**Hand-over: aerial inspection start-up, first visit**

The customer inspects power lines and pipelines and needs a fixed-wing, twin-boom surveillance drone. Their first contract starts next season, so early aircraft must reach their crews soon, and they expect to ask for changes after flying them. They plan on 20 a year.

What they need:

- Three hours in the air at about 100 km/h.
- 5 kg of payload. This includes their own day camera (body 84 × 62 × 62 mm, lens 56 mm across and 46 mm long, 1.1 kg), thermal camera (50 × 44 × 60 mm, lens 34 × 48 mm, 0.3 kg) and computer (160 × 80 × 48 mm, 0.85 kg). Both cameras need a clean view straight down.
- Take-off mass under 25 kg, to stay in the lighter operating class.
- Span up to 4 m. Taken apart for their van, no piece may be longer than 1.8 m.
- It works from hard or closely mown strips, without launching gear. Landings reach 3 g, gusts and turns 3.5 g.
- If control is lost, it must come down at no more than 7 m/s, with nothing still driving it.
- Drizzle, dust, and -10 to 40 °C.
- It shares airspace with light aircraft, so it must be seen by eye and by their electronic equipment.

They want the bare airframe, without propulsion, electronics and cameras, below €9,000 each, with tooling spread over the first twenty.

The maker builds light aircraft and drones. It has machining, sheet-metal, wood, composite, forming and printing rooms, and regular suppliers for castings, mouldings, tube, springs, circuit boards and surface treatment.

## Design

## What three hours with 5 kg demands

At 25 kg and an assumed lift-to-drag ratio of 10, drag is 25 N. At 27.8 m/s and 65% propeller efficiency that takes 1.05 kW at the shaft, or 3.1 kWh for the flight.

The wing has 1.25 m² on a 3.6 m span. With flaps and an assumed lift coefficient of 1.5, it stalls near 15 m/s at 25 kg, and 16 m/s at 29 kg.

I size the structure for 29 kg at 4 g, a lift of 1,138 N, because the cheap construction chosen below is heavy.

## Choices that set the layout

| Question | Chosen | Rejected, and why |
|---|---|---|
| Energy | 62 cm³ petrol two-stroke, 3.5 l tank | Batteries: 3.1 kWh at 85% efficiency and 0.22 kWh/kg weigh 17 kg |
| Propeller | Pusher between the booms | Tractor: it takes the cameras' place and blows exhaust over their windows |
| Wing division | 990 mm centre and two outer panels | Two halves: 1.8 m each, 2.1 m with a 0.3 m joiner standing out |
| Skins | Thin plywood and formed ASA | Glass sandwich: lighter, but each €10,000 of moulds adds €500 to each of twenty aircraft, and a shape change scraps a mould |

The last row is decided by the price aim and the early start. Its cost is mass.

## A wing that fits the van

Carbon caps on a plywood web carry bending. Each outer panel holds a 30 × 2 mm carbon joiner that slides 304 mm into the centre wing. A third of the lift acts 0.57 m outboard of the joint: 379 N × 0.568 m = 215 N m. The tube's section modulus is 1,155 mm³, so it sees 186 MPa; the supplier must still confirm the tube's bending strength against that. An 8 mm pin behind it sets incidence, and one screw through the pin's groove keeps the panel on.

The pod hangs from the wing by four M6 bolts on a 216 × 147 mm pattern. They pass down aluminium posts into ash rails.

## Booms clear of the propeller

The propeller's radius is 267 mm. Boom centres 448 mm out and 92 mm above the crankshaft leave 174 mm between blade tip and tube. At 140 km/h, with an assumed lift coefficient of 0.8, the tailplane carries 926 Pa × 0.184 m² × 0.8 = 136 N. Half of that, 0.8 m behind the wing socket, gives 55 N m, or about 75 MPa in a 32 × 1 mm carbon tube. A stabiliser across the fin tops ties both booms together. Red clamps with pin screws hold the booms at both ends.

## Coming down under control

For 6 m/s at 29 kg, the parachute needs 2 × 284 / (1.225 × 36) = 12.9 m² of drag area. It fires upward from ahead of the wing, because a downward exit would lead straight to the main gear and propeller. The termination unit cuts the ignition, and releases the canopy 2 s later by its own clock, even if the propeller still turns. It can't wait for a standstill, because the speed sensor loses its supply with the ignition. In a dive at 140 km/h those 2 s cost 78 m of height. As the airstream can keep the propeller turning, and a pull from aft draws the lines through its disc, a brake must stop it within that time; its torque, drive and place have to be worked out. Tests must show that the lines survive a pull across the standing blades.

Two 20 × 2 mm 7075 bars take the bridle, one ahead of the centre of mass and one behind. Their line passes about 64 mm above it, so the aircraft hangs upright. With an estimated opening load of 3 kN in the middle of the rear bar: 3,000 × 174 / 4 / 464 = 281 MPa.

## Three wheels and a steerable nose

The main gear is one 8 mm 7075 spring bow. At 3 g each wheel carries 427 N, 262 mm outside the bolts. Across the bolt holes 62.8 mm of width remains, which gives 167 MPa. The nose leg has 25 mm of travel; its spring rises from 113 to 680 N. The aircraft can rotate 18° before propeller or lower fins touch.

## Torque at each moving axis

Hinge moments are pressure × area × chord × an assumed coefficient (flap 0.6, aileron 0.3, tail 0.4), at 140 km/h (flaps at 100). Arms and horns are 1:1.

| Axis | Needs | Servo, lasting / peak |
|---|---|---|
| Flap, 40° | 1.0 N m | 1.4 / 3.5 N m |
| Aileron, ±20° | 0.8 N m | 1.4 / 3.5 N m |
| Elevator, ±25° | 0.4 N m | 1.0 / 2.4 N m |
| Rudder, ±25° | 0.3 N m | 1.0 / 2.4 N m |
| Steering, ±30° | 2.0 N m, tyre scrubbing: 124 N × 0.8 × 20 mm trail | 1.4 / 3.5 N m |
| Throttle, 75° | 0.5 N m, estimated | 1.4 / 3.5 N m |

Steering exceeds the lasting rating only while the tyre scrubs. The propeller is driven directly: 3,100 W at 7,500 rpm is 3.9 N m.

## Materials and processes for twenty a year

| Pieces | Material | Process, and what it asks |
|---|---|---|
| Pod, nose and control-surface shells, stabiliser skins | ASA | Vacuum forming: split shells with draft |
| Flat control-surface skins | ASA sheet | Laser: no forming tool |
| Wing skins | 0.8 mm birch plywood | Laser, then hot rolling: curved one way only |
| Frames, webs, most ribs | Birch plywood | Laser: flat, with slots and tabs that locate them |
| Fins, rudders, tips, hatches | ASA | Filament printing: pitched roofs over hollows |
| Rails, gear cleats | Ash | Sawn and, for the rails, drilled |
| Boom ribs, gear bow | 7075-T6 | Laser; the bow has 64 mm inside radii |
| Posts, hubs, clamps, horns | 6061-T6 | Milling, turning or laser |
| Nose rod, main axles | 42CrMo4 | Turning, nickel plate |
| Nose-leg bearings | Acetal | Milling: runs dry |
| Ballast block | Steel | Sawing and milling, then paint |
| Trestle | Ash with foam pads | Sawn and screwed |

Booms, spar caps, joiners, engine, silencer, propeller, servos, parachute and all electronics but the power board are bought.

## Leads, fuel and the way in

Two 7.4 V, 24 Ah batteries hold 355 Wh, 4.7 hours at the mean 75 W. They meet through ideal diodes, and each branch of the power board has its own fuse. Plugs in the nose, panels, booms and fin tops mate as those parts slide home. The centre wing's loom plugs in by hand through the saddle.

The vent on top only admits air; spilt fuel leaves below the belly. The ignition unit sits across the pod from filler and vent.

Frames, tank and bridle bars go together first, then the side shells close over them. Main gear, power unit, trays and nose follow, then wing, booms, stabiliser and panels. The cameras drop out through the belly, each control-surface servo comes out on its hatch, and the parachute unscrews downward for repacking.

## Verdict against the brief

| Target | Verdict |
|---|---|
| 3 h at 100 km/h | To be tested; at the 29 kg it really weighs the flight takes 3.6 kWh, which at 0.5 kg/kWh burns 2.5 l of 3.5 l |
| 5 kg payload | Missed; the cameras, plate and computer fitted use 2.4 kg. The other 2.6 kg has no place in the model yet; its room, fixings and effect on the balance must be worked out |
| Clean view down | To be tested; both cameras look down through windows ahead of engine and wheels. With assumed sensors of 36 × 24 and 11 × 9 mm, the picture's corners lie 32° and 16° off the axis. From lens rims assumed 50 and 28 mm wide inside, 10 mm above the openings' outer edges, that takes 50 + 20 × 0.62 = 62 mm and 28 + 20 × 0.28 = 34 mm. The openings are 64 and 36 mm; 52 and 28 mm would shade the picture's edges |
| Under 25 kg | Missed. The budget is 22.2 kg dry with payload, but the pieces add up to about 24 kg with 2.4 kg of payload. The other 2.6 kg and 2.6 kg of fuel make about 29 kg |
| Span 4 m | Met: 3.6 m |
| Longest piece 1.8 m | Met: 1.61 m, an outer panel with its joiner |
| Strips; 3 g landing | To be tested |
| 3.5 g in flight | To be tested; sized at 29 kg and 4 g |
| Descent 7 m/s, drive stopped | Missed until a brake holds the propeller still; then to be tested by ground firing, by drop and by firing at 100 km/h, with the brake and the 2 s delay |
| Weather and temperature | Missed until the wood inside is sealed, then to be tested; shells and wing skins are painted, but the plywood and ash inside are still bare in the model and need a sealing coat |
| Being seen | Lamps, strobe, transponder and collision warning are fitted; to be tested |
| €9,000 airframe | Not costed; simple forming tools, laser-cut plywood and stock carbon sections serve it, but pieces, hours and a twentieth of the tooling must be priced before release |

The mass is the serious trade-off. Even with only 2.4 kg of payload, a full tank brings the aircraft to about 27 kg, so until it sheds 24 + 2.6 − 25 = 1.6 kg it needs permission for the heavier class; whether laminate shells save that much must still be worked out. With the full 5 kg, 29.2 − 25 = 4.2 kg must go, more than shells alone are likely to save; the rest has to be found piece by piece. Will the customer fly in the heavier class until then?

The balance also depends on payload: without 2.4 kg of it, or equal ballast, the centre of mass falls behind the estimated neutral point, and the aircraft must not fly. A painted steel block of 126 × 120 × 21 mm therefore comes with each aircraft. It weighs 2.4 kg and hangs from the payload's dampers in place of the cameras' plate, by the same four screws; counterbores leave 3 mm under their heads. Marks under the wing must show the rearmost safe balance, so that the crew can lift the aircraft there before each flight and see its nose drop. That need is missed: their place has to be worked out from the neutral point, with pod and propeller counted in, and from the first aircraft's weighed balance. With the nose removed it tips back, so a padded trestle, 1 m wide and 500 mm high, comes with it and stands under both booms behind the propeller. Long ASA prints may warp and are printed with a brim.

## Grounded until brake and balance marks are made

The model that follows has neither the propeller's brake nor the balance marks, no place for 2.6 kg of the payload and no sealing coat on the wood inside, and has shed none of the excess mass. Ballast block and trestle are loose kit, and are not drawn in it either. Brake and marks hold up every flight. The payload's place and the sealing coat hold up delivery, and so does the mass unless the heavier class is permitted and the customer accepts it.

design.py (build123d, millimetres) builds the pieces and their assembly, and ends with product, the parts list, where each made piece names the folder of its shop programs. Its other words: bodies: what moves as one, the first standing still; joins: how the copies of a body hold; joints: a tree, each at 0 in the pose drawn; stops: copies that meet at the end of a range; loops: pins that close a linkage; rolls: how it runs on the floor; springs: their two ends; cables: drawn only; order: each copy with the way it comes from, and how far; show: about six seconds of the product at work; along: threaded on before the wire is fixed; yearly: how many are made in a year; spec: the ratings, loads, sizes and flows of such a product; drives: what moves each axis; tools: tool points with their payload; balances: it walks, flies, swims or balances. Part 1 of 6:

FILE: design.py
"""Twin-boom survey aircraft of 3.6 m span, with a petrol engine and a pusher propeller.

x runs along the span to port, y aft from the nose, z up from the runway.
"""
import math
from bisect import bisect
from collections import defaultdict, namedtuple
from functools import cache

from build123d import *


# ---------------------------------------------------------------- stock
SKIN = 0.8  # wing and tail skins
POD_WALL = 1.5
PRINT_WALL, FIN_WALL = 1.0, 1.2
GLUE = 0.15  # epoxy line
SEAM = 0.1  # a skin or shell is trimmed so far short of its seam
SLOT_PLAY = 0.2  # tabs and slots in plywood
RIB, FRAME, BULKHEAD, HARD_POINT = 3, 4, 6, 9  # birch plywood
TRAY = 1.5  # aluminium trays, bent at a radius of one thickness

# ---------------------------------------------------------------- wing
Foil = namedtuple("Foil", "thickness camber tail")  # shares of the chord; half of the trailing edge in mm
Station = namedtuple("Station", "x nose chord")
WING_FOIL = Foil(0.14, 0.02, 0.9)  # four-digit section
WING_Y, WING_Z, INCIDENCE, DIHEDRAL = 755, 529, 2, 2.8
CENTRE_HALF, ROOT_CHORD = 495, 422
PANEL_SPAN, PANEL_SWEEP, KINK_CHORD = 1146, 46, 265
TIP_SPAN, TIP_SWEEP, TIP_RISE, TIP_CHORD = 124, 112, 20, 124
TIP_PLUG, TIP_DOWELS, DOWEL_D = 14, (45, 160), 6
WINGLET_ROWS = [(0, 0, 0, 0, 124), (9, 3, 6, 30, 119), (16, 10, 13, 58, 113), (21, 22, 24, 74, 104), (42, 128, 122, 79, 36)]  # out, up, back, cant, chord
WINGLET_TONGUE = (10, 34, 40, 6)  # length, distance from the nose, width, thickness
HINGE_SHARE = 0.78
ROOT_SEAM = {1: 2.2, -1: 0.3}  # where the panel's upper and lower skin begin
# The structure under the skins
SPAR_Y, REAR_SPAR_Y = 136, 297.5
CENTRE_CAP, PANEL_CAP = (15, 3), (12, 2)  # pultruded carbon
CENTRE_RIBS, CENTRE_WEB = (195, 272, 349), BULKHEAD
PANEL_RIBS = {150: RIB, 300: BULKHEAD, 500: RIB, 720: RIB, 930: RIB}  # x: thickness; the thick one takes the joiner's end
RIB_RIM, ROOT_TAB = 8, 24
NOSE_TUBE_D, STRINGER_D, STRINGER_SHARE = 8, 4, 0.52  # carbon, behind the seam of the leading edge and under the upper skin
JOINER_Y, JOINER_Z, JOINER_D, JOINER_WALL, JOINER_HALF = 112, 14.5, 30, 2, 304
SLEEVE_D, SLEEVE_BORE, SLEEVE_LENGTH = 32, 30.1, 308
PIN_Y, PIN_Z, PIN_D, PIN_OUT, PIN_IN = 256, 5, 8, 24, 16
PIN_COLLAR, PIN_GROOVE = (10, 1.5), (4.5, 5)  # diameter, width
LOCK_BLOCK, LOCK_BELOW, PIN_BLOCK = (16, 20, 30), 14, (12, 30, 26)
LOCK_PILOT, LOCK_FLOAT, LOCK_OFFSET = (14, 2), 0.8, 4.7
PLUG_Y, PLUG_Z, PLUG_SIZE = 185, 8, (24, 11)
LOOM_Y, LOOM_HOLE = 196, (130, 64)
WING_BOLT_X, WING_BOLT_YS = 108, (865, 1012)
POST, POST_HEIGHT, POST_SINK, POST_HOLES = 16, 60, 30, (6.6, 11)
POST_EARS, POST_EAR_Z, POST_SCREWS = (6, 35, 14), 40, 26
STROBE_Y, STROBE_BASE, PUCK_X, PUCK_Y = 181, 5, 327, 247

# ---------------------------------------------------------------- booms and tail
BOOM_X, BOOM_Z, BOOM_D, BOOM_WALL = 448, 517, 31.9, 1
SOCKET_D, SOCKET_BORE, SOCKET_SLIT, LEAD_IN = 35, 32, (3, 30), 0.5
WING_SOCKET_END, WING_SOCKET, TAIL_SOCKET_END, TAIL_SOCKET = 1236, 172, 1887, 70
BOOM_ENGAGED = (165, 65)
COLLAR_D, COLLAR_WIDTH, COLLAR_LUGS, COLLAR_TOP, COLLAR_SCREW_Z, COLLAR_FOOT, COLLAR_SLIT = 42, 14, 20, 30, 24, 24, 3
COLLAR_AT = 8  # its middle, from the socket's mouth
BLISTER = [(266, 14, 19, 13), (292, 19, 23.5, 19.5), (318, 21, 25.3, 22.3), (344, 21.5, 26, 22.7), (370, 21.5, 26, 22), (396, 21.5, 26, 21), (422, 21.5, 26, 20),
           (448, 21.5, 26, 19)]  # y, half width, above, below
BLISTER_NOTCH = {1: (408, 23, 110), -1: (346, 30, 80)}  # in the upper and lower skin: y, half width and half length of the ellipse at its front
SADDLE_HALF, SADDLE_FRONT, SADDLE_END = 21, 260, 396
BOOM_RIB, BOOM_RIB_HOLES = 1.5, {178: 26, 214: 22, 246: 16}  # 7075 sheet; y: diameter
BOOM_PLUG, ELEVATOR_PLUG = (12, 6.5, 10), (5, 6, 8)  # nose diameter, length of socket and of plug
FIN_FOIL, FIN_Y, FIN_TAIL = Foil(0.11, 0, 0.7), 1903, 279
FIN_FOOT, FIN_TOP, FIN_NOSES = 24, 329, (7, 82)  # heights over the boom, and the leading edge at both
KEEL_DEPTH, KEEL_NOSES = 134, (-2, 138)
FAIRING = [(0, 21), (40, 21), (80, 19.5), (130, 16.5), (200, 12.5), (270, 9), (283.5, 7)]  # y, radius
FIN_SPAR_Y, FIN_SPAR_D, FIN_SPAR_ENDS = 100, 10, (-20, 270)
FIN_PLUG, FIN_PLUG_END, FIN_CAP, FIN_LEAD_Y, LEAD_HOLES = 6, 44, 14, (85, 160), (8, 10)
RUDDER_Y, RUDDER_ENDS = 225, (26, 306)
STAB_FOIL, STAB_Y, STAB_Z, STAB_CHORD = Foil(0.12, 0, 0.8), 1986.5, 862.2, 200
STAB_HALF, STAB_SKIN_HALF, STAB_HINGE_SHARE, STAB_SCREWS = 460, 435, 0.75, (39, 122)
STAB_SPAR_Y, STAB_SPAR_D, STAB_SPAR_HALF, STAB_RIBS, STAB_PLUG, STAB_ROD_D = 32, 14, 438, (70, 150, 290, 365), 12, 4

# ---------------------------------------------------------------- control surfaces and their servos
Servo = namedtuple("Servo", "length width below above output lug holes across screw arm")
WING_SERVO = Servo(40, 20, 27, 10, 10, 7, 48, 10, 2.9, 28)  # standard case, 48 x 10 holes, 25-tooth spline
TAIL_SERVO = Servo(35.5, 15, 22, 10, 8, 7, 43, 8, 2.2, 24)  # 15 mm midi case
SERVO_LUG, ARM_FROM, ARM_TO, BALL_WIDTH = 2.5, 13, 16, 9
COVER, COVER_RIM, HATCH_RIM, HATCH_PILOT = 2, 7, 5, 1.7
WING_HATCH_FRAME, TAIL_HATCH_FRAME = 6.6, 5.5
KNUCKLE, LEAF, LEAF_WIDTH, LEAF_LENGTH, HINGE_PLAY = 1.5, 0.8, 15, 30, 0.8  # the end play lets a surface grow with the heat
LEAF_SLOT, LEAF_SLOT_Y = (18, 20), -4  # sawn into a shell's nose: length between centres, and diameter
SURFACE_SKIN, HORN, HORN_GLUE = 0.8, 2, 0.18  # the glue line between horn and shell leaves room for a thicker formed wall
HORN_TAIL, ELEVATOR_SLOT = 8, 5  # from a horn's rib to the trailing edge, and from the elevator horn's ear to the end of its slot
# deep: 1 is hinged at the lower skin, -1 at the upper; gape: the open wedge at neutral; lean: the horn's, and slant: its way in;
# droop: as drawn; reach: servo to hinge; hinges: their places along the pin
Control = namedtuple("Control", "start end deep gape horn_x lean slant droop up down reach servo hinges")
FLAP = Control(3.5, 489, 1, 3, 236, 17, 18, 35, 0, 40, 80, WING_SERVO, (45, 212, 260, 445))
AILERON = Control(493, 1143.5, -1, 23, 835, 7, 57, 10, 20, 20, 80, WING_SERVO, (545, 811, 859, 1090))
ELEVATOR = Control(1, 434, -1, 28, 215, 7, 46, 0, 25, 25, 58, TAIL_SERVO, (30, 239, 400))
RUDDER = Control(RUDDER_ENDS[0] + 1, RUDDER_ENDS[1] - 1.5, -1, 28, 104, 7, 0, 0, 25, 25, 58, TAIL_SERVO, (55, 128, 277))
SHORT_REACH = 58  # steering and throttle pushrods

# ---------------------------------------------------------------- pod
POD_ROWS = [  # y, half width, keel, spine, fullness above, fullness below
    (0, 0, 386, 386, 2.4, 2.4), (6, 15, 368, 403, 2.4, 2.4), (20, 31, 352, 420, 2.6, 2.5), (50, 54, 334, 441, 3, 2.8),
    (100, 80, 315, 465, 3.6, 3.2), (170, 104, 299, 489, 4.3, 3.8), (250, 120, 288, 508, 5, 4.5), (350, 131, 281, 523, 6, 5.3),
    (493, 137, 278, 531, 7, 6), (630, 138, 278, 530, 7.5, 6), (760, 138, 278, 529, 9.5, 6), (1000, 138, 278, 519, 9.5, 6),
    (1100, 138, 279, 514, 9.5, 6), (1177, 137, 286, 511.5, 9.5, 6), (1280, 130, 303, 510, 8, 5.5), (1358, 117, 322, 505, 6, 5), (1400, 109, 333, 502, 5.5, 5)]
POD_DRAFT = 1.3
NOSE_END, NOSE_SEAM, POD_END = 493, 1, 1358
NOSE_SCREW_Y, NOSE_SCREW_X, NOSE_SCREW_Z = 483, 67, 408
SPIGOT_FROM, SPIGOT_WALL = 473, 3
NOTCH_D = 80  # the openings' ends are round
WING_NOTCH = ((787, 545), (1127, 529), 116)  # centres of both ends (y, z), half width
CHUTE_NOTCH, GEAR_NOTCH, SENSOR_NOTCH = ((637, 255), (703, 255), 67), ((1061, 255), (1079, 255), 82), ((330, 259), (400, 256), 66)
# The parachute leaves through a flush cover under the screw on the spine, and its bridle's rear leg through a grommet behind the wing
EXIT_NOTCH, EXIT_PLAY, EXIT_RIM, EXIT_OPENING = ((628, 544), (694, 544), 59), 0.3, 12, (106, 122)
EXIT_FRAME_Z, EXIT_LEDGE_Z, EXIT_COVER_ZS, EXIT_SEAL = 517, 522.5, (524.5, 529), (4, 3)  # the cover's underside and its screw's seat; the foam's width and free height
WEBBING, REAR_LEG_X, REAR_LEG_Y, REAR_LEG_HOLE = (12, 1.5), 44, 1191, 20  # that leg leaves the cover at x, and enters the pod at y
SADDLE_GAP = 0.8
WHIP_X, WHIP_Y, WHIP_LENGTH = 93, 703, 160
STUB_Y, STUB_D, STUB_LENGTH = 426, 22, 58
REAR_WHIP, REAR_WHIP_LENGTH, FILLER, FILLER_NUT, VENT = (35, 1260), 62, (62, 1256), 4, (64, 1287)
SPINE_SCREW_Y, LAMP_AT, LAMP_BASE, SWITCH_AT, PITOT_AT = 670, (564, 349), 9, (775, 342), (70, 800)
PITOT_DROP, PITOT_LENGTH = 108, 150
MAIN_SWITCH_Y, CHARGE_Y, CONTROLS_Z, SWITCH_BODY = 332, 285, 410, (32, 30)  # on the port side of the nose
AIR_INLET, AIR_OUTLETS, DRAINS, OVERFLOW_AT = (35, 130, 14), ((45, 1230, 16), (45, 1270, 16)), ((24, 1015, 6), (24, 1121, 6)), (30, 1150)  # in the belly: x, y, diameter
DOME_Y, DOME_R, DOME_TOP, DOME_DEPTH, DOME_FLAT, DOME_WALL, DOME_LAP = 365, 104, 278, 64, 60, 1.6, 12
# Frames, decks and what stands on them
FRONT_FRAME_Y, FRAME_YS = 505, (744, 1026, 1110)
WEB_X, WEB_TOP, HALVING_Z, LOW_FRAME_TOP = 90, 482, 380, 500
DECK_Z, SILL_Z, TANK_FLOOR_Z, GEAR_PLATE_Z, REAR_FLOOR_Z, CLEAT = 404, 290, 298, 285, 340, 12
TAB, TEE_NUT_HOLE, TRAY_HOLE = 40, 6, 4.5
RAIL, RAIL_TOP, RAIL_OVER = (20, 22), 488, 6  # ash
PAD_D, PAD_T = 32, 3
BRIDLE_AT, BRIDLE_BAR, BRIDLE_EAR, FRONT_LEG_X = ((611, 501), (1212, 478)), (20, 2), (48, 23, 37), 30  # y and z of both bars; diameter and wall; width, above and below a bar
NOSE_PLUG_AT, NOSE_PLUG_SIZE = (119, 484, 445), (40, 12)
DIPOLE, DIPOLE_Y = (12, 120, 1), 890
STRIP_WIDTH = 30
NOSE_FRAME_YS, NOSE_FLOOR_Z, NOSE_TAB = (53, 452), 345, 56
AVIONICS_Z, AVIONICS_HALF, AVIONICS_FLANGE, AVIONICS_FORK = 448, 78, 18, (54, 618)  # the fork's inner half width, and where it begins
BOARD_Y, BOARD_SIZE, BOARD_HOLES, BOARD_T, BOARD_LIFT = 565, (140, 90), (130, 80), 1.6, 6
BOARD_PLUGS = {"port battery": (24, -37), "starboard battery": (-24, -37), "payload": (-50, -35), "port servos": (40, 34), "autopilot": (0, 34), "starboard servos": (-41.5, 34),
               "throttle": (62, 22), "steering": (62, 1), "port lamp": (62, -14), "starboard lamp": (-62, -14), "ignition": (62, -26), "telemetry": (-62, 1), "data link": (-62, 13)}
PLUG_SEAT = 6  # where a lead leaves its plug, over the board
PILOT_Y, PILOT_Z, PILOT_LENGTH, PILOT_HALF, PILOT_FLANGE, PILOT_SCREW = 938, 452, 110, 85, 115, (WING_BOLT_X, 38)
SHELF_Y, SHELF_LIP = 762, 14  # the autopilot's tray reaches forward as a shelf for the radios
AUTOPILOT, DAMPER, DAMPER_STUD, DAMPER_PITCH = (44, 94, 31), (8, 8), 6, (30, 76)
TANK, TANK_Y, TANK_CORNER, STRAP, TANK_STRAPS = (150, 200, 135), 890, 20, (25, 1.2), (-55, 55)
CHUTE, CHUTE_Y, CHUTE_FLANGE, CHUTE_SCREWS, CHUTE_BOSS = (100, 90, 220), SPINE_SCREW_Y, (132, 120, 11), (117, 90), (14, 18)  # the boss on its lid: diameter, depth of thread
BATTERY, BATTERY_Y, BATTERY_STRAPS = (44, 165, 62), 141, (-25, 50)
PAYLOAD_PLATE, PAYLOAD_SCREWS, PAYLOAD_DAMPER, PAYLOAD_STUD = (126, 120, 3), (106, 96), (15, 10), 8
Camera = namedtuple("Camera", "y size lens window")
DAY_CAMERA, THERMAL_CAMERA = Camera(22, (84, 62, 62), (56, 46), 68), Camera(-35, (50, 44, 60), (34, 48), 40)
Unit = namedtuple("Unit", "x y size")  # a boxed unit on two screws
TELEMETRY, DATA_LINK = Unit(58, 798, (32, 58, 13)), Unit(-58, 798, (40, 60, 16))
TRANSPONDER, TERMINATOR = Unit(0, 798, (46, 56, 12)), Unit(-52, 856, (56, 36, 18))
AIR_DATA = Unit(0, 845, (36, 26, 12))
MODEM, AIRBAND = Unit(-94, 409, (44, 76, 18)), Unit(94, 400, (48, 60, 36))
STRAPPED = (42, 66, 26)  # these two lie where no screwdriver reaches
IGNITION, RECORDER = Unit(55, 1255, STRAPPED), Unit(74, 248, STRAPPED)  # the ignition lies across the pod from filler and vent
COMPUTER, SADDLE_PLUG = Unit(0, 328, (160, 80, 48)), Unit(54, PILOT_Y, (16, 70, 28))

# ---------------------------------------------------------------- landing gear
GEAR_Y, MAIN_WHEEL_D, MAIN_TYRE_WIDTH, MAIN_HUB_D = 1070, 100, 32, 60
BOW_T, BOW_R, BOW_FLAT, BOW_SLOPE, BOW_LEG, BOW_WIDTHS = 8, 64, 52, 45, 218, (62, 28)
BOW_BOLTS, BOW_PAD, BOW_AXLE_HOLE = (72, 36), (76, 76), 8.2  # the pad makes up for the bolts' holes
HUB_WIDTH, HUB_LIP, BEARING, BEARING_SPLIT = 22, 1.5, (8, 22, 7), 12.5  # 608-2RS
HUB_POCKET = (41, 12, 16)  # in the inner face of a main hub: mean diameter, width, depth
AXLE_HEX, AXLE_SHOULDER, SPACER_D, AXLE_STUD = (14, 6), 3, 11, 19
LEG_Y, TRAIL, NOSE_WHEEL_D, NOSE_TYRE_WIDTH, NOSE_HUB_D = 535, 20, 76, 22, 42
CROWN, CROWN_Z, CROWN_BOLTS, FORK_T = (28, 20, 24), 82, (6, 18), 3
ROD_D, ROD_TOP, ROD_PIN_Z, NOSE_TRAVEL = 10, 256, 246, 25
BUFFER, BUFFER_SQUEEZE = (9, 12), 3  # rubber, at the end of the stroke
SPRING_WIRE, SPRING_D, SPRING_COILS, SPRING_FREE, SPRING_FITTED = 3.5, 20, 15, 99, 94  # 22.7 N/mm: 113 N fitted, 680 N at the buffer
TUBE_D, JOURNAL_D, SPRING_SEAT = 16, 12, 2
LEG_BLOCK, LEG_BLOCK_ZS, LEG_BLOCK_BOLTS = (44, 38, 16), (294, 396), 29
TILLER_HUB, TILLER_T, NUT_PLATE = 22, 12, (30, 58, 4)
STEERING = 30

# ---------------------------------------------------------------- power unit; y counts from the firewall
CRANK_Z = 425
ISOLATOR, ISOLATOR_STUD, ISOLATOR_PITCH = (20, 15), 10, (120, 84)
ENGINE_PLATE, ENGINE_BOLTS, ENGINE_POST = 4, 76, (12, 34)
ENGINE_BACK, CYLINDER_Y, CYLINDER_DROP, PROP_Y = 53, 95, 35, 172
PROP_PITCH, PROP_HUB, PROP_BOLTS, PROP_ANGLE, PROP_WASHER = 305, (46, 20), 29, 46, 4  # 21 x 12 inch, 10 mm pilot
BLADE = [(18, 26, 15), (45, 34, 10), (85, 43, 7), (130, 44, 5), (180, 38, 3.6), (225, 29, 2.4), (255, 20, 1.6), (267, 10, 1)]  # radius, chord, thickness
PORT_AT, HEADER_SKEW = (-77, 98, -8), 10
HEADER_D, HEADER_WALL, HEADER_R, HEADER_STUB, HEADER_TAIL, FLANGE_T, FLANGE_BOLTS, GASKET = 18, 1, 28, 28, 24, 3, 36, 1
SILENCER_AT, SILENCER_D, SILENCER_YS, SILENCER_SCREWS = (95, -42), 50, (33, 148), 28
COUPLER_GAP, COUPLER_GRIP, CUFF, CLIP_WIDTH = 12, 12, 0.8, 9
THROTTLE_AT, THROTTLE_SERVO_AT, THROTTLE = (-15.5, -86), (30, -122), 75
GROMMETS, GROMMET_D, GROMMET_BORE = {"spark": (-68, 0), "sensor": (0, 60), "fuel": (20, -70), "throttle": (-4, -70)}, 14, 6


# ================================================================ shared geometry
ON_TOP = (Align.CENTER, Align.CENTER, Align.MIN)
BELOW = (Align.CENTER, Align.CENTER, Align.MAX)
CUT = Mode.SUBTRACT
FAR = 600  # a cut that runs through all


def sin(degrees):
    return math.sin(math.radians(degrees))


def cos(degrees):
    return math.cos(math.radians(degrees))


def tan(degrees):
    return math.tan(math.radians(degrees))


def between(a, b, share):
    return a + (b - a) * share


def corners(width, length):
    """The four places of a rectangular hole pattern."""
    return [(i * width / 2, k * length / 2) for i in (-1, 1) for k in (-1, 1)]


def widened(limits, play=SLOT_PLAY):
    return limits[0] - play / 2, limits[1] + play / 2


def block(xs, ys, zs, mode=Mode.ADD):
    """Feature: a box between limits."""
    with Locations((min(xs), min(ys), min(zs))):
        Box(*(abs(b - a) for a, b in (xs, ys, zs)), align=Align.MIN, mode=mode)


def boss(d, start, end, mode=Mode.ADD):
    """Feature: a cylinder from one point to another."""
    way = Vector(end) - Vector(start)
    with Locations(Location(Plane(start, z_dir=way))):
        Cylinder(d / 2, way.length, align=ON_TOP, mode=mode)


def bore(d, start, end):
    """Feature: a hole from one point to another."""
    boss(d, start, end, CUT)


def panel(us, vs, radius=0, mode=Mode.ADD):
    """Sketch feature: a rectangle between limits."""
    with Locations((sum(us) / 2, sum(vs) / 2)):
        size = abs(us[1] - us[0]), abs(vs[1] - vs[0])
        RectangleRounded(*size, radius, mode=mode) if radius else Rectangle(*size, mode=mode)


def both_sides(xs, vs, radius=0, mode=CUT):
    """Sketch feature: a rectangle and its mirror image."""
    for way in (1, -1):
        panel([way * x for x in xs], vs, radius, mode)


def holes(d, places):
    """Sketch feature: round holes."""
    with Locations(*places):
        Circle(d / 2, mode=CUT)


def rounded(points, radius):
    """A polygon with round corners, as a face."""
    face = Face(Wire.make_polygon(points))
    face = face if face.normal_at().Z > 0 else -face
    return face.fillet_2d(radius, face.vertices())


def plate(outline, thickness):
    """A flat piece, with its middle plane at z = 0."""
    with BuildPart() as piece:
        extrude(outline, thickness / 2, dir=(0, 0, 1), both=True)
    return piece.part


def turned(profile):
    """A round piece from its half section of (radius, z) corners."""
    with BuildPart() as piece:
        with BuildSketch(Plane.XZ):
            Polygon(*profile, align=None)
        revolve(axis=Axis.Z)
    return piece.part


def other_hand(part):
    with BuildPart() as piece:
        add(part)
        mirror(about=Plane.YZ, mode=Mode.REPLACE)
    return piece.part


def spot(place, point=(0, 0, 0)):
    """Where a point of a placed frame lies."""
    return (place * Pos(*point)).position


def heading(place, way):
    return spot(place, way) - spot(place)


def facing(origin, z_dir, x_dir=None):
    return Location(Plane(origin, x_dir=x_dir, z_dir=z_dir))


def closed(curve, *points):
    """A curve, closed through further corners."""
    run = [curve @ 1, *map(Vector, points), curve @ 0]
    return Wire([curve, *(Edge.make_line(a, b) for a, b in zip(run, run[1:]))])


# ---------------------------------------------------------------- aerofoils
WING = Pos(0, WING_Y, WING_Z) * Rot(-INCIDENCE, 0, 0)
JOINT = WING * Pos(CENTRE_HALF, 0, 0)
PANEL_TILT = Rot(0, -DIHEDRAL, 0)
STAB = Pos(0, STAB_Y, STAB_Z)
FIN = facing((-BOOM_X, FIN_Y, BOOM_Z), (-1, 0, 0), (0, 0, 1))  # the starboard one: x up, z outboard
ENGINE = Pos(0, POD_END, CRANK_Z)
INSIDE = SKIN + GLUE


def foil_point(root, chord, side, inset, foil):
    """A point of the upper (1) or lower (-1) surface, at root squared of the chord, moved inward by inset."""
    def surface(s):
        u = s * s
        half = 5 * foil.thickness * (0.2969 * s - 0.126 * u - 0.3516 * u ** 2 + 0.2843 * u ** 3 - 0.1036 * u ** 4)
        return Vector(chord * u, chord * (side * half + 4 * foil.camber * u * (1 - u)) + side * foil.tail * u)
    way = (surface(root + 1e-4) - surface(root - 1e-4)).normalized()
    return surface(root) + Vector(way.Y, -way.X) * (side * inset)


def foil_curve(station, side, inset, end, foil):
    step = math.sqrt(end) / 12
    point = lambda k: foil_point(k * step, station.chord, side, inset, foil) + Vector(station.nose, 0)
    ways = [(point(k + 0.01) - point(k - 0.01)) * 50 for k in (0, 12)]
    return Edge.make_spline([point(k) for k in range(13)], ways, parameters=list(range(13)), scale=False)


def foil_outline(station, inset, end, foil):
    """The section from its nose to the share end of its chord."""
    upper, lower = (foil_curve(station, side, inset, end, foil) for side in (1, -1))
    return Wire([lower, Edge.make_line(lower @ 1, upper @ 1), upper])


def foil_face(station, inset, end, foil):
    face = Face(foil_outline(station, inset, end, foil))
    return face if face.normal_at().Z > 0 else -face


def foil_z(station, y, side, inset, foil):
    """The height of a surface at y, moved inward by inset."""
    aim = y - station.nose
    along = aim
    for _ in range(5):
        point = foil_point(math.sqrt(along / station.chord), station.chord, side, inset, foil)
        along += aim - point.X
    return point.Y


def foil_body(stations, inset, end, foil):
    """A straight piece of wing along x."""
    return Solid.make_loft([Plane.YZ.offset(s.x) * foil_outline(s, inset, end, foil) for s in stations], ruled=True)


def foil_half(stations, side, inset, end, foil, past=0):
    """What lies above or below the chord plane, and past it with draft."""
    wires = []
    for station in stations:
        curve = foil_curve(station, side, inset, end, foil)
        nose, tail = curve @ 0, curve @ 1
        feet = [(tail.X + past / 2, -side * past), (nose.X - past / 10, -side * past)] if past else [(tail.X, 0)]
        wires.append(Plane.YZ.offset(station.x) * closed(curve, *feet))
    return Solid.make_loft(wires, ruled=True)


def centre_station(x):
    return Station(x, 0, ROOT_CHORD)


def panel_station(x):
    return Station(x, PANEL_SWEEP * x / PANEL_SPAN, between(ROOT_CHORD, KINK_CHORD, x / PANEL_SPAN))


def stab_station(x):
    return Station(x, 0, STAB_CHORD)


def fin_station(x):
    nose = between(*FIN_NOSES, (x - FIN_FOOT) / (FIN_TOP - FIN_FOOT))
    return Station(x, nose, FIN_TAIL - nose)


def keel_station(x):
    nose = between(*KEEL_NOSES, -x / KEEL_DEPTH)
    return Station(x, nose, FIN_TAIL - nose)


def panel_hinge_y(x):
    return panel_station(x).nose + HINGE_SHARE * panel_station(x).chord


# A lifting surface: its stations, its section, and the y of the wall that carries its hinges
Lifter = namedtuple("Lifter", "station foil wall")
CENTRE = Lifter(centre_station, WING_FOIL, lambda x: ROOT_CHORD)
PANEL = Lifter(panel_station, WING_FOIL, panel_hinge_y)
TAILPLANE = Lifter(stab_station, STAB_FOIL, lambda x: STAB_HINGE_SHARE * STAB_CHORD)
UPRIGHT = Lifter(fin_station, FIN_FOIL, lambda x: RUDDER_Y)
CARRIER = {FLAP: PANEL, AILERON: PANEL, ELEVATOR: TAILPLANE, RUDDER: UPRIGHT}


def height(lifter, x, y, side, inset=INSIDE):
    return foil_z(lifter.station(x), y, side, inset, lifter.foil)


def middle(lifter, x, y):
    return (height(lifter, x, y, 1) + height(lifter, x, y, -1)) / 2


# ---------------------------------------------------------------- the pod's surface
def pod_row(y):
    """Half width, keel, spine and fullness at y, on curves through the rows that never overshoot them."""
    roots = [math.sqrt(row[0]) for row in POD_ROWS]
    k = min(bisect(roots, math.sqrt(y)), len(roots) - 1) - 1
    step = roots[k + 1] - roots[k]
    t = (math.sqrt(y) - roots[k]) / step

    def slope(i, column):
        rates = [(POD_ROWS[n + 1][column] - POD_ROWS[n][column]) / (roots[n + 1] - roots[n]) for n in (max(i - 1, 0), min(i, len(roots) - 2))]
        return 2 * rates[0] * rates[1] / sum(rates) if rates[0] * rates[1] > 0 else 0
    return [(1 + 2 * t) * (1 - t) ** 2 * POD_ROWS[k][c] + t * t * (3 - 2 * t) * POD_ROWS[k + 1][c]
            + step * t * (1 - t) * ((1 - t) * slope(k, c) - t * slope(k + 1, c)) for c in range(1, 6)]


pod_row = cache(pod_row)


def pod_surface(y, angle):
    """A point of the port side; angle runs from -90 at the keel to 90 at the spine."""
    half, keel, spine, above, below = pod_row(y)
    power = above if angle > 0 else below
    reach = (abs(cos(angle)) ** power + abs(sin(angle)) ** power) ** (-1 / power)
    x = half * reach * cos(angle)
    return Vector(x, y, (keel + spine) / 2 + ((spine - keel) / 2 - x * tan(POD_DRAFT)) * reach * sin(angle))


def pod_normal(y, angle):
    along = pod_surface(y * 1.001, angle) - pod_surface(y * 0.999, angle)
    return along.cross(pod_surface(y, angle + 0.01) - pod_surface(y, angle - 0.01)).normalized()


def pod_point(y, angle, inset):
    """A point inset under the surface, in the plane of y."""
    source = y
    for _ in range(3 if inset else 1):
        point = pod_surface(source, angle) - pod_normal(source, angle) * inset
        source = max(source + y - point.Y, 0.1)
    return Vector(point.X, y, point.Z)


@cache
def pod_curve(y, inset):
    """Half of the section at y, from keel to spine."""
    points = [pod_point(y, angle, inset) for angle in range(-90, 91, 5)]
    points[0], points[-1] = Vector(0, y, points[0].Z), Vector(0, y, points[-1].Z)
    return Edge.make_spline(points, parameters=list(range(len(points))))


def pod_ring(y, inset):
    return Wire([pod_curve(y, inset), pod_curve(y, inset).mirror(Plane.YZ)])


def pod_half(ys, inset, past=0):
    """The port half through the sections at ys, and past the plane of symmetry with draft."""
    wires = []
    for y in ys:
        curve = pod_curve(y, inset)
        feet = [curve @ 1 + Vector(-past, 0, past / 10), curve @ 0 - Vector(past, 0, past / 10)] if past else []
        wires.append(closed(curve, *feet))
    return Solid.make_loft(wires)


def pod_angle(y, inset, x=None, z=None, side=1):
    """The angle at which the section passes through z, or through x on its top (1) or belly (-1)."""
    low, high = (-90, 90) if x is None else (side * 90, 0)
    for _ in range(22):
        angle = (low + high) / 2
        point = pod_point(y, angle, inset)
        low, high = (angle, high) if (point.Z < z if x is None else point.X < x) else (low, angle)
    return angle


def pod_inner(y, **where):
    """A point on the glue line inside the shell."""
    return pod_point(y, pod_angle(y, POD_WALL + GLUE, **where), POD_WALL + GLUE)


@cache
def on_pod(y, x=None, z=None, side=1):
    """A place on the port side's surface, with z pointing outward and y aft."""
    angle = side * 90 if x == 0 else pod_angle(y, 0, x, z, side)
    out = pod_normal(y, angle)
    out = Vector(0, out.Y, out.Z) if x == 0 else out
    return facing(pod_surface(y, angle), out, Vector(0, 1, 0).cross(out))


def across(place):
    """The same place on the other side of the aircraft."""
    plane = Plane(place)
    flip = lambda v: Vector(-v.X, v.Y, v.Z)
    return facing(flip(plane.origin), flip(plane.z_dir), -flip(plane.x_dir))


def as_rib(x):
    """Stands a flat piece across the span: its x runs aft, its y up."""
    return Plane.YZ.offset(x).location


def as_frame(y):
    """Stands a flat piece across the pod: its x runs to port, its y up."""
    return Plane.XZ.offset(-y).location


# ================================================================ control surfaces, hatches and linkages
@cache
def hinge_line(control):
    """The hinge's frame: x along the pin from the plane of the root, y aft."""
    lifter = CARRIER[control]
    skin = lambda x: height(lifter, x, lifter.wall(x), -control.deep, 0)
    a, b = (Vector(x, lifter.wall(x) + KNUCKLE, skin(x) + control.deep * KNUCKLE) for x in (control.start, control.end))
    way = (b - a).normalized()
    aft = Vector(0, 0, 1).cross(way).normalized()
    return facing(a - way * (control.start / way.X), way.cross(aft), way)


Wedge = namedtuple("Wedge", "slope angle chords skew")


@cache
def wedge(control):
    """The slope of the flat skin, the angle between both skins, the chords at both ends and the sweep of the hinge."""
    lifter, line = CARRIER[control], hinge_line(control)
    local = lambda x, y, side: spot(line.inverse(), (x, y, height(lifter, x, y, side, 0)))
    tail = lambda x: lifter.station(x).nose + lifter.station(x).chord
    x = (control.start + control.end) / 2
    edge = local(x, tail(x), -control.deep)
    slope = math.degrees(math.atan2(control.deep * edge.Z + KNUCKLE, edge.Y))
    thick = abs(height(lifter, x, lifter.wall(x), 1, 0) - height(lifter, x, lifter.wall(x), -1, 0))
    angle = slope + math.degrees(math.atan2(thick - SURFACE_SKIN - KNUCKLE - control.deep * edge.Z, edge.Y))
    chords = [local(end, tail(end), -control.deep).Y / cos(slope) for end in (control.start, control.end)]
    return Wedge(slope, angle, chords, -heading(line, (1, 0, 0)).Y)


def surface_place(control):
    """Where a surface lies as drawn. Its flat skin is parallel to its own XY, and its origin on the hinge."""
    return hinge_line(control) * Rot(control.deep * wedge(control).slope - control.droop, 0, 0)


def surface_corners(control, depth, inset=0):
    """The corners of a surface's section parallel to its flat skin, at a depth from the hinge."""
    shape, stretch = wedge(control), 1 / heading(hinge_line(control), (1, 0, 0)).X
    lean, rise = shape.slope + control.gape, depth + KNUCKLE - SURFACE_SKIN
    nose = (KNUCKLE + inset) / cos(lean) + depth * tan(lean)
    back = rise / tan(shape.angle) + inset / sin(shape.angle)
    points = []
    for x, chord, way in zip((control.start, control.end), shape.chords, (1, -1)):
        points += [(x * stretch - y * shape.skew + way * (inset + rise * tan(3)), y, control.deep * depth) for y in (nose, chord - back)[::way]]
    return points


def surface_body(control, inset=0, past=0):
    """The solid wedge on the flat skin, or the room inside it. Its ends have 3 degrees of draft."""
    floor = SURFACE_SKIN - KNUCKLE - past
    low, high = ([Vector(p) for p in surface_corners(control, depth, inset)] for depth in (floor, floor + 1))
    ridge = []
    for front, rear in ((0, 1), (3, 2)):
        rise = (low[rear] - low[front]).Y / ((low[rear] - low[front]).Y - (high[rear] - high[front]).Y)
        ridge.append(low[front] + (high[front] - low[front]) * rise)
    ends = [Wire.make_polygon([low[front], low[rear], top]) for (front, rear), top in zip(((0, 1), (3, 2)), ridge)]
    body = Solid.make_loft(ends, ruled=True)
    crest = min(body.edges(), key=lambda edge: (edge @ 0.5 - (ridge[0] + ridge[1]) / 2).length)
    return body.fillet(2 - inset, [crest])


def horn_slot(control):
    """Where the horn's ear passes through the underside."""
    front, rear = horn_root(control)
    behind = ELEVATOR_SLOT if control is ELEVATOR else control.slant / 5.5
    with BuildSketch() as slot:
        panel((control.horn_x - 1.5, control.horn_x + 1.5), (front - 1.5, rear + behind), 1.4)
    return slot.sketch


def horn_root(control):
    front = 6 if control.deep > 0 else spot(Pos(), surface_corners(control, horn_depth(control))[0]).Y + 4
    return front, front + (10 if control is RUDDER else 17)


def horn_depth(control):
    """How thick the surface is at its nose, beside the horn, counted from the hinge."""
    shape = wedge(control)
    chord = between(*shape.chords, (control.horn_x - control.start) / (control.end - control.start))
    return (chord - 2) / (1 / tan(shape.angle) + tan(shape.slope + control.gape)) - 1


def horn_eye(control):
    """The centre of the ball link's screw, in the surface's y and z."""
    angle = control.lean - control.deep * wedge(control).slope
    return Vector(control.servo.arm * sin(angle), -control.servo.arm * cos(angle))


def fixed_leaves(control):
    """Where the fixed leaves lie, with y aft along them: flat inside the skin, or in slots of the fin that are parallel to its chord."""
    lifter, line, places = CARRIER[control], hinge_line(control), []
    for x in control.hinges:
        tip = spot(line, (x, -LEAF_WIDTH, 0))
        bed = spot(line.inverse(), (tip.X, tip.Y, height(lifter, tip.X, tip.Y, -control.deep, (INSIDE if control is ELEVATOR else SKIN + 0.1) + LEAF / 2)))
        places.append(line * Pos(x, 0, 0) * Rot(0 if control is RUDDER else -math.degrees(math.atan2(bed.Z, LEAF_WIDTH)), 0, 0))
    return places


def moving_leaves(control):
    """Where the moving leaves lie in the surface: flat inside its skin."""
    sink = 0 if control is RUDDER else KNUCKLE - SURFACE_SKIN - 0.1 - LEAF / 2
    return [Pos(x, 0, 0) * Rot(-control.deep * math.degrees(math.atan2(sink, LEAF_WIDTH)), 0, 0) for x in control.hinges]


def leaf_slots(places, way):
    """Feature: a slot for each leaf, aft (1) or ahead of the pin."""
    with Locations(*(place * Pos(0, way * (LEAF_WIDTH + 1) / 2, 0) for place in places)):
        Box(LEAF_LENGTH + 1, LEAF_WIDTH + 1, LEAF + 2 * SEAM, mode=CUT)


def leaf_notches(control, edge):
    """Sketch feature: the notches by which a rear spar holds the fixed leaves against the skin; edge gives the spar's edge at an x."""
    for place in fixed_leaves(control):
        x, z = edge(spot(place).X)
        panel((x - LEAF_LENGTH / 2 - 0.5, x + LEAF_LENGTH / 2 + 0.5), (z - control.deep * 5, z + control.deep * (LEAF + 0.3)), mode=CUT)


def surface_shell(control):
    with BuildPart() as piece:
        add(surface_body(control))
        add(surface_body(control, SURFACE_SKIN, past=2), mode=CUT)
        split(bisect_by=Plane((0, 0, 0), z_dir=(0, 0, control.deep)).offset(SURFACE_SKIN - KNUCKLE + SEAM))
        if control.deep < 0:
            extrude(horn_slot(control), 50, both=True, mode=CUT)
        with BuildSketch(Plane.XY.offset(control.deep * (LEAF / 2 + SEAM))):
            with Locations(*((x, LEAF_SLOT_Y) for x in control.hinges)):
                SlotCenterToCenter(*LEAF_SLOT)
        extrude(amount=-control.deep * KNUCKLE, mode=CUT)
    return piece.part


def surface_skin(control):
    with BuildSketch() as outline:
        Polygon(*(p[:2] for p in surface_corners(control, SURFACE_SKIN - KNUCKLE)[::-1]), align=None)
        if control.deep > 0:
            add(horn_slot(control), mode=CUT)
    return plate(outline.sketch, SURFACE_SKIN)


def surface_horn(control):
    """A rib inside the surface, bonded to its skin and its shell, with an ear that carries the ball link."""
    shape, eye, (front, rear) = wedge(control), horn_eye(control), horn_root(control)
    chord = between(*shape.chords, (control.horn_x - control.start) / (control.end - control.start))
    inset, floor = SURFACE_SKIN + HORN_GLUE, SURFACE_SKIN - KNUCKLE + 0.1
    roof = lambda y: (chord - y - inset / sin(shape.angle)) * tan(shape.angle) + SURFACE_SKIN - KNUCKLE
    nose = lambda depth: surface_corners(control, depth, inset)[0][1]
    top, tail = horn_depth(control) - 3, chord - HORN_TAIL
    with BuildSketch() as outline:
        section = [(nose(floor), floor), (tail, floor), (tail, roof(tail)), (nose(top) + 3, roof(nose(top) + 3)), (nose(top), top)]
        add(rounded([(y, control.deep * z) for y, z in section], 0.5))
        under = (lambda y: -3) if control.deep > 0 else (lambda y: -roof(y) - 3)
        ear = [(front, under(front) + 6), (front, under(front)), (eye.X - 4.2, eye.Y + 1.5), (eye.X + 2.5, eye.Y - 3.7), (rear, under(rear)), (rear, under(rear) + 6)]
        Polygon(*ear, align=None)
        with Locations(eye):
            Circle(4.5)
        holes(3.1, [eye])
    return plate(outline.sketch, HORN)


@cache
def hatch_place(control):
    """Where the servo lies: x along its shaft from the face of its lugs, z into the wing."""
    lifter, line, servo = CARRIER[control], hinge_line(control), control.servo
    aim = spot(line, (control.horn_x - ARM_TO + HORN / 2, -control.reach - 10, 0))
    skin = lambda dx, dy: Vector(aim.X + dx, aim.Y + dy, height(lifter, aim.X + dx, aim.Y + dy, -1, 0))
    inward = (skin(1, 0) - skin(-1, 0)).cross(skin(0, 20) - skin(0, -20)).normalized()
    way = heading(line, (1, 0, 0))
    seat = {FLAP: 1.1, AILERON: 1.3}.get(control, 1.8)
    return facing(skin(0, 0), inward, way - inward * way.dot(inward)) * Pos(0, 10, seat + servo.width / 2)


def hatch_limits(servo, grow=0):
    """The opening that the servo passes through, or, if grow is given, the outline of its cover, widened by grow."""
    rim = COVER_RIM if servo is WING_SERVO else COVER_RIM - 1
    grow = grow + rim if grow else 0
    return (-servo.below - 2 - grow, ARM_TO + 4 + grow), (servo.output - servo.length - servo.lug - 2 - grow, servo.output + servo.lug + 2 + grow)


def hatch_screws(servo):
    xs, ys = hatch_limits(servo, -4.2)
    return [(x, y) for x in xs for y in ys]


def lug_holes(servo):
    """The servo's four fixing holes, across and along its case."""
    return [(x, y + servo.output - servo.length / 2) for x, y in corners(servo.across, servo.holes)]


def hatch_outline(servo):
    with BuildSketch() as outline:
        panel(*hatch_limits(servo, HATCH_RIM), 6)
        panel(*hatch_limits(servo), 8, CUT)
        holes(HATCH_PILOT, hatch_screws(servo))
    return outline.sketch


def hatch_openings(*controls):
    """What is routed out of a lower skin for its servo covers."""
    with BuildSketch() as openings:
        for control in controls:
            place = hatch_place(control) * Pos(0, 0, -control.servo.width / 2)
            xs, ys = hatch_limits(control.servo, 0.5)
            add(rounded([tuple(spot(place, (xs[i], ys[k], 0)))[:2] for i, k in ((0, 0), (1, 0), (1, 1), (0, 1))], 5))
    return openings.sketch


def servo_mount(servo):
    """A hatch cover with two posts, on which the servo lies on its side."""
    half, front = servo.width / 2, servo.output - servo.length
    with BuildPart() as piece:
        with BuildSketch(Plane.XY.offset(-half)):
            panel(*hatch_limits(servo, 1e-3), 5)
            panel((ARM_FROM - 1, ARM_TO + 1), (-half - 6, half + 6), 1.5, CUT)
            holes(2.4, hatch_screws(servo))
        extrude(amount=-COVER)
        for ys in ((front - servo.lug - 1, front - 0.3), (servo.output + 0.3, servo.output + servo.lug + 1)):
            block((-10, 0), ys, (-half, half))
        for z, y in lug_holes(servo):
            bore(round(0.78 * servo.screw, 1), (0, y, z), (-10, y, z))
    return piece.part


@cache
def make_port_wing_servo_mount():
    return servo_mount(WING_SERVO)


def make_starboard_wing_servo_mount():
    return other_hand(make_port_wing_servo_mount())


@cache
def make_left_hand_tail_servo_mount():
    return servo_mount(TAIL_SERVO)


def make_right_hand_tail_servo_mount():
    return other_hand(make_left_hand_tail_servo_mount())


@cache
def make_hatch_frame():
    """Bonded inside the lower skin."""
    return plate(hatch_outline(WING_SERVO), WING_HATCH_FRAME)


@cache
def make_port_flap_shell():
    return surface_shell(FLAP)


def make_starboard_flap_shell():
    return other_hand(make_port_flap_shell())


@cache
def make_port_aileron_shell():
    return surface_shell(AILERON)


def make_starboard_aileron_shell():
    return other_hand(make_port_aileron_shell())


@cache
def make_port_elevator_shell():
    return surface_shell(ELEVATOR)


def make_starboard_elevator_shell():
    return other_hand(make_port_elevator_shell())


@cache
def make_flap_skin():
    return surface_skin(FLAP)


@cache
def make_aileron_skin():
    return surface_skin(AILERON)


@cache
def make_elevator_skin():
    return surface_skin(ELEVATOR)


@cache
def make_flap_horn():
    return surface_horn(FLAP)


@cache
def make_aileron_horn():
    return surface_horn(AILERON)


@cache
def make_elevator_horn():
    return surface_horn(ELEVATOR)


def rudder_section(x, inset, share=1):
    """The rudder's section at a height, or a share of its depth: its outer face lies at the hinge."""
    shape = wedge(RUDDER)
    lean, chord = shape.slope + RUDDER.gape, shape.chords[0]
    nose = lambda depth: (KNUCKLE + inset) / cos(lean) + depth * tan(lean)
    floor, tail = inset - KNUCKLE, chord - (2 * inset - 1) / tan(shape.angle) if inset else chord
    roof = lambda y: (chord - y) * tan(shape.angle) + 1.2 - KNUCKLE - inset / cos(shape.angle)
    crest = roof(nose(0)) / (1 + tan(shape.angle) * tan(lean))
    crest = between(floor, crest, share)
    return Wire.make_polygon([(x, y, -z) for y, z in ((nose(floor), floor), (tail, floor), (tail, roof(tail)), (nose(crest), crest))])


@cache
def make_starboard_rudder():
    """Hollow, with pitched roofs over both rooms."""
    front, rear = horn_root(RUDDER)
    with BuildPart() as piece:
        extrude(Face(rudder_section(RUDDER.start, 0)), RUDDER.end - RUDDER.start, dir=(1, 0, 0))
        fillet(piece.edges().filter_by(Axis.X).sort_by(Axis.Y)[:2], 0.5)
        for start, end in ((RUDDER.start + 1.5, RUDDER.horn_x - 3), (RUDDER.horn_x + 3, RUDDER.end - 1.5)):
            add(Solid.make_loft([rudder_section(x, PRINT_WALL, share) for x, share in ((start, 1), (end - 11, 1), (end, 0.08))], ruled=True), mode=CUT)
        block((RUDDER.horn_x - HORN / 2 - GLUE, RUDDER.horn_x + HORN / 2 + GLUE), (front - GLUE, rear + GLUE), (0, -30), CUT)
        leaf_slots(moving_leaves(RUDDER), 1)
    return piece.part


def make_port_rudder():
    return other_hand(make_starboard_rudder())


@cache
def make_rudder_horn():
    eye, (front, rear), face = horn_eye(RUDDER), horn_root(RUDDER), -horn_depth(RUDDER)
    with BuildSketch() as outline:
        Polygon((front, 0), (front, face - 2), (eye.X - 4.2, eye.Y + 1.5), (eye.X + 2.5, eye.Y - 3.7), (rear, face), (rear, 0), align=None)
        with Locations(eye):
            Circle(4.5)
        holes(3.1, [eye])
    return plate(outline.sketch, HORN)


# ================================================================ wing
def wing_skin(lifter, xs, side, end):
    """A skin that is open at both ends and at its rear edge."""
    with BuildPart() as piece:
        add(foil_half([lifter.station(x) for x in xs], side, 0, end, lifter.foil))
        add(foil_half([lifter.station(x) for x in (xs[0] - 5, xs[1] + 5)], side, SKIN, end + 0.012, lifter.foil, past=4), mode=CUT)
        block((xs[0] - 1, xs[1] + 1), (-1, FAR), (-SEAM, SEAM), CUT)
    return piece.part

def blister():
    """The fairing round a boom's socket, about x = 0."""
    wires = []
    for y, half, above, below in BLISTER:
        def arch(rise):
            return Edge.make_spline([(half * cos(a), y, rise * sin(a)) for a in range(0, 181, 15)],
                                    [(0, 0, rise * math.pi / 12), (0, 0, -rise * math.pi / 12)], parameters=list(range(13)), scale=False)
        wires.append(Wire([arch(above), arch(-below)]))
    return Solid.make_loft(wires)


def blister_notch(side, play=0):
    """Where the fairing comes out of the upper (1) or lower skin, about x = 0."""
    y, half, length = BLISTER_NOTCH[side]
    with BuildSketch() as outline:
        with Locations((0, y)):
            Ellipse(half + play, length + play)
        panel((-half, half), (y, FAR))
        panel((-SADDLE_HALF - play, SADDLE_HALF + play), (0, ROOT_CHORD + 5), mode=Mode.INTERSECT)
    return outline.sketch


def wing_bolts():
    """The foot of each post, in the wing's frame."""
    return [WING.inverse() * Pos(way * WING_BOLT_X, y, RAIL_TOP) for way in (1, -1) for y in WING_BOLT_YS]


def on_centre_wing(x, y):
    """A place on the upper skin, with z pointing outward."""
    z = lambda at: height(CENTRE, x, at, 1, 0)
    return facing((x, y, z(y)), (0, z(y - 1) - z(y + 1), 2), (1, 0, 0))


def centre_openings(side):
    """Cut into the upper (1) or lower skin for the fairings, the wing's bolts and posts, the lock screws and the leads."""
    with BuildSketch() as openings:
        with Locations((BOOM_X, 0), (-BOOM_X, 0)):
            add(blister_notch(side, GLUE))
        if side > 0:
            with Locations(*((spot(bolt).X, spot(bolt, (0, 0, POST_HEIGHT + 6)).Y) for bolt in wing_bolts())):
                Circle(5.75)
            with Locations((0, STROBE_Y), (PUCK_X, PUCK_Y)):
                Circle(4)
        else:
            with Locations(*((spot(bolt).X, spot(bolt, (0, 0, 20)).Y) for bolt in wing_bolts())):
                RectangleRounded(POST + 3, POST + 5, 3)
            with Locations((0, LOOM_Y)):
                RectangleRounded(*LOOM_HOLE, 10)
            with Locations(*((way * (CENTRE_HALF - LOCK_AT), PIN_Y + way * LOCK_OFFSET) for way in (1, -1))):
                Circle(4.25)
    return openings.sketch


def drilled(places, reach=8):
    """Feature: holes through a shell."""
    for place, d in places:
        bore(d, spot(place, (0, 0, reach)), spot(place, (0, 0, -reach)))


def centre_skin(side):
    with BuildPart() as piece:
        add(foil_half([centre_station(x) for x in (-CENTRE_HALF, CENTRE_HALF)], side, 0, 1.01, WING_FOIL, past=3))
        add(foil_half([centre_station(x) for x in (-FAR, FAR)], side, SKIN, 1.02, WING_FOIL, past=6), mode=CUT)
        block((-FAR, FAR), (-10, ROOT_CHORD), (side * SEAM, side * 100), Mode.INTERSECT)
        extrude(centre_openings(side), 50, both=True, mode=CUT)
    return piece.part


def make_upper_centre_skin():
    return centre_skin(1)


def make_lower_centre_skin():
    return centre_skin(-1)


@cache
def make_port_upper_panel_skin():
    return wing_skin(PANEL, (ROOT_SEAM[1], PANEL_SPAN - SEAM), 1, HINGE_SHARE)


def make_starboard_upper_panel_skin():
    return other_hand(make_port_upper_panel_skin())


@cache
def make_port_lower_panel_skin():
    with BuildPart() as piece:
        add(wing_skin(PANEL, (ROOT_SEAM[-1], PANEL_SPAN - SEAM), -1, HINGE_SHARE))
        extrude(hatch_openings(FLAP, AILERON), 50, both=True, mode=CUT)
    return piece.part


def make_starboard_lower_panel_skin():
    return other_hand(make_port_lower_panel_skin())


# ---------------------------------------------------------------- spars and ribs
def cap_level(lifter, x, side):
    """The face of the spar cap that lies on the web."""
    (width, thick), span = (PANEL_CAP, PANEL_SPAN) if lifter is PANEL else (CENTRE_CAP, CENTRE_HALF)
    ends = [side * min(side * height(lifter, end, SPAR_Y + way * width / 2, side) for way in (1, -1)) for end in (0, span)]
    return between(*ends, x / span) - side * thick


def nose_tube(lifter, x):
    """The middle of the tube or rod on which both skins meet at the leading edge."""
    inset = SKIN + GLUE / 3 if lifter is CENTRE else INSIDE
    return Vector(x, lifter.station(x).nose + inset + (STAB_ROD_D if lifter is TAILPLANE else NOSE_TUBE_D) / 2, 0)


def stringer(lifter, x):
    y = lifter.station(x).nose + STRINGER_SHARE * lifter.station(x).chord
    return Vector(x, y, height(lifter, x, y, 1, INSIDE + STRINGER_D / 2))


def nose_notch(lifter, x):
    """Sketch feature: a rib ends square behind the leading edge's tube."""
    panel((-FAR, 2 * nose_tube(lifter, x).Y - lifter.station(x).nose - SKIN), (-100, 100), mode=CUT)


def stringer_notch(lifter, x):
    _, y, z = stringer(lifter, x)
    with Locations((y, z + STRINGER_D)):
        SlotCenterToCenter(2 * STRINGER_D, STRINGER_D + (0.4 if lifter is PANEL else 0.2), rotation=90, mode=CUT)


def rib_window(lifter, x, start, end):
    """Sketch feature: a lightening hole, which is also the cables' way."""
    top, bottom = ([(y, height(lifter, x, y, side, INSIDE + RIB_RIM)) for y in (start, end)] for side in (1, -1))
    add(rounded([*bottom, *top[::-1]], min(6, 0.4 * min(a[1] - b[1] for a, b in zip(top, bottom)))), mode=CUT)


def rib_blank(lifter, x, end, inset=INSIDE):
    """Sketch feature: the section inside the skins, cut square at y = end."""
    add(foil_face(lifter.station(x), inset, 0.985, lifter.foil))
    panel((end, FAR), (-100, 100), mode=CUT)


def spar_notches(lifter, x, play=0.1):
    """Sketch feature: the halving slot for the web, and a notch for each cap."""
    cap, web = (PANEL_CAP, RIB) if lifter is PANEL else (CENTRE_CAP, CENTRE_WEB)
    half = (cap[0] + SLOT_PLAY) / 2
    panel((SPAR_Y - (web + SLOT_PLAY) / 2, SPAR_Y + (web + SLOT_PLAY) / 2), (-100, middle(lifter, x, SPAR_Y)), mode=CUT)
    for side in (1, -1):
        panel((SPAR_Y - half, SPAR_Y + half), (cap_level(lifter, x, side) - side * play, side * 100), mode=CUT)


def centre_rib(thickness, windows, d, places):
    with BuildSketch() as outline:
        rib_blank(CENTRE, 0, SADDLE_END)
        nose_notch(CENTRE, 0)
        spar_notches(CENTRE, 0)
        stringer_notch(CENTRE, 0)
        panel((REAR_SPAR_Y - (RIB + SLOT_PLAY) / 2, REAR_SPAR_Y + (RIB + SLOT_PLAY) / 2), (-100, middle(CENTRE, 0, REAR_SPAR_Y)), mode=CUT)
        for window in windows:
            rib_window(CENTRE, 0, *window)
        holes(d, places)
    return plate(outline.sketch, thickness)


def post_screws():
    """The screws' places on the port posts' ears, with z pointing outboard."""
    return [foot * facing((POST / 2, way * POST_SCREWS / 2, POST_EAR_Z), PORT) for foot in wing_bolts()[:2] for way in (1, -1)]


@cache
def make_post_rib():
    return centre_rib(BULKHEAD, [(30, 80), (160, 228)], 4.2, [tuple(spot(screw))[1:] for screw in post_screws()])


@cache
def make_centre_rib():
    return centre_rib(RIB, [(26, 84), (152, 285)], SLEEVE_D + 2 * GLUE, [(JOINER_Y, JOINER_Z)])


@cache
def make_boom_rib():
    """One on each side of a boom's saddle; it is hooked into the main spar, and carries the boom's moment forward in its whole depth."""
    with BuildSketch() as outline:
        rib_blank(CENTRE, 0, SADDLE_END)
        panel((-FAR, JOINER_Y + SLEEVE_D / 2 + 1), (-100, 100), mode=CUT)
        spar_notches(CENTRE, 0)
        for y, d in BOOM_RIB_HOLES.items():
            holes(d, [(y, round(middle(CENTRE, 0, y)))])
    return plate(outline.sketch, BOOM_RIB)


def doubler(lifter, x, d, z, play=SEAM):
    """Leads the joiner's load from a rib into the spar's web."""
    with BuildSketch() as outline:
        rib_blank(lifter, x, SPAR_Y, INSIDE + play)
        spar_notches(lifter, x, play)
        panel((JOINER_Y - SLEEVE_D / 2 - 10, SPAR_Y - ((RIB if lifter is PANEL else CENTRE_WEB) + SLOT_PLAY) / 2), (-100, 100), mode=Mode.INTERSECT)
        holes(d, [(JOINER_Y, z)])
    return plate(outline.sketch, HARD_POINT)


ROOT_DOUBLER_X, JOINER_DOUBLER_X = FRAME + HARD_POINT / 2, list(PANEL_RIBS)[1] - (BULKHEAD + HARD_POINT) / 2
ROOT_DOUBLER_Z = ROOT_DOUBLER_X * tan(DIHEDRAL)


@cache
def make_sleeve_doubler():
    return doubler(CENTRE, 0, SLEEVE_D + 2 * GLUE, JOINER_Z)


@cache
def make_root_doubler():
    """Upright, like the root rib."""
    return doubler(PANEL, ROOT_DOUBLER_X, JOINER_D + 2 * GLUE, JOINER_Z - ROOT_DOUBLER_Z, 0.35)


@cache
def make_joiner_doubler():
    return doubler(PANEL, JOINER_DOUBLER_X, joiner_hole(HARD_POINT), joiner_z(JOINER_DOUBLER_X))


def joint_holes(lifter, x, joiner, pin):
    """Sketch feature: what passes either face of the wing joint."""
    rib_window(lifter, x, 30, 80)
    holes(joiner + 2 * GLUE, [(JOINER_Y, JOINER_Z)])
    holes(pin, [(PIN_Y, PIN_Z)])
    with Locations((PLUG_Y, PLUG_Z)):
        Rectangle(*(size + SLOT_PLAY for size in PLUG_SIZE), mode=CUT)


@cache
def make_centre_end_rib():
    with BuildSketch() as outline:
        rib_blank(CENTRE, 0, SADDLE_END + 12)
        joint_holes(CENTRE, 0, SLEEVE_D, LOCK_PILOT[0] + 0.1)
    return plate(outline.sketch, FRAME)


ROOT_TAB_ZS = (PLUG_Z - ROOT_TAB / 2, PLUG_Z + ROOT_TAB / 2)


@cache
def make_root_rib():
    """Stands upright in the rising panel, bonded to both skins and the rear spar, with the main web's tab through it."""
    with BuildSketch() as outline:
        with Locations((0, FRAME / 2 * tan(DIHEDRAL))):
            add(foil_face(panel_station(FRAME), INSIDE, 0.985, WING_FOIL))
        panel((panel_hinge_y(FRAME + 1) - RIB - 0.02, FAR), (-100, 100), mode=CUT)
        panel(widened((SPAR_Y - RIB / 2, SPAR_Y + RIB / 2)), widened(ROOT_TAB_ZS), mode=CUT)
        joint_holes(PANEL, FRAME, JOINER_D, PIN_D + 0.1)
    return plate(outline.sketch, FRAME)


def joiner_hole(thickness):
    return JOINER_D + GLUE + round(thickness * tan(DIHEDRAL), 1)


def joiner_z(x):
    """The level joiner sinks through the rising panel."""
    return JOINER_Z / cos(DIHEDRAL) - x * tan(DIHEDRAL)


def panel_rib(rank):
    x, thick = list(PANEL_RIBS.items())[rank]
    face, station = x + thick / 2, panel_station(x)
    with BuildSketch() as outline:
        rib_blank(PANEL, face, panel_hinge_y(face) - RIB - 0.02)
        nose_notch(PANEL, face)
        spar_notches(PANEL, x)
        stringer_notch(PANEL, x)
        rib_window(PANEL, face, station.nose + 26, JOINER_Y - 28 if x < JOINER_HALF else SPAR_Y - 16)
        rib_window(PANEL, face, SPAR_Y + 15, panel_hinge_y(x) - 26)
        if x < JOINER_HALF:
            holes(joiner_hole(thick), [(JOINER_Y, joiner_z(x))])
    return plate(outline.sketch, thick)


@cache
def make_first_panel_rib():
    return panel_rib(0)


@cache
def make_second_panel_rib():
    return panel_rib(1)


@cache
def make_third_panel_rib():
    return panel_rib(2)


@cache
def make_fourth_panel_rib():
    return panel_rib(3)


@cache
def make_fifth_panel_rib():
    return panel_rib(4)


def tip_dowels():
    return [(PANEL_SWEEP + y, middle(PANEL, PANEL_SPAN, PANEL_SWEEP + y)) for y in TIP_DOWELS]


@cache
def make_tip_rib():
    with BuildSketch() as outline:
        rib_blank(PANEL, PANEL_SPAN, panel_hinge_y(PANEL_SPAN) - RIB - 0.02)
        holes(DOWEL_D + 0.2, tip_dowels())
    return plate(outline.sketch, BULKHEAD)


POST_RIB_X = WING_BOLT_X + POST / 2 + BULKHEAD / 2
BOOM_RIB_XS = [BOOM_X + way * (SADDLE_HALF + BOOM_RIB / 2) for way in (-1, 1)]
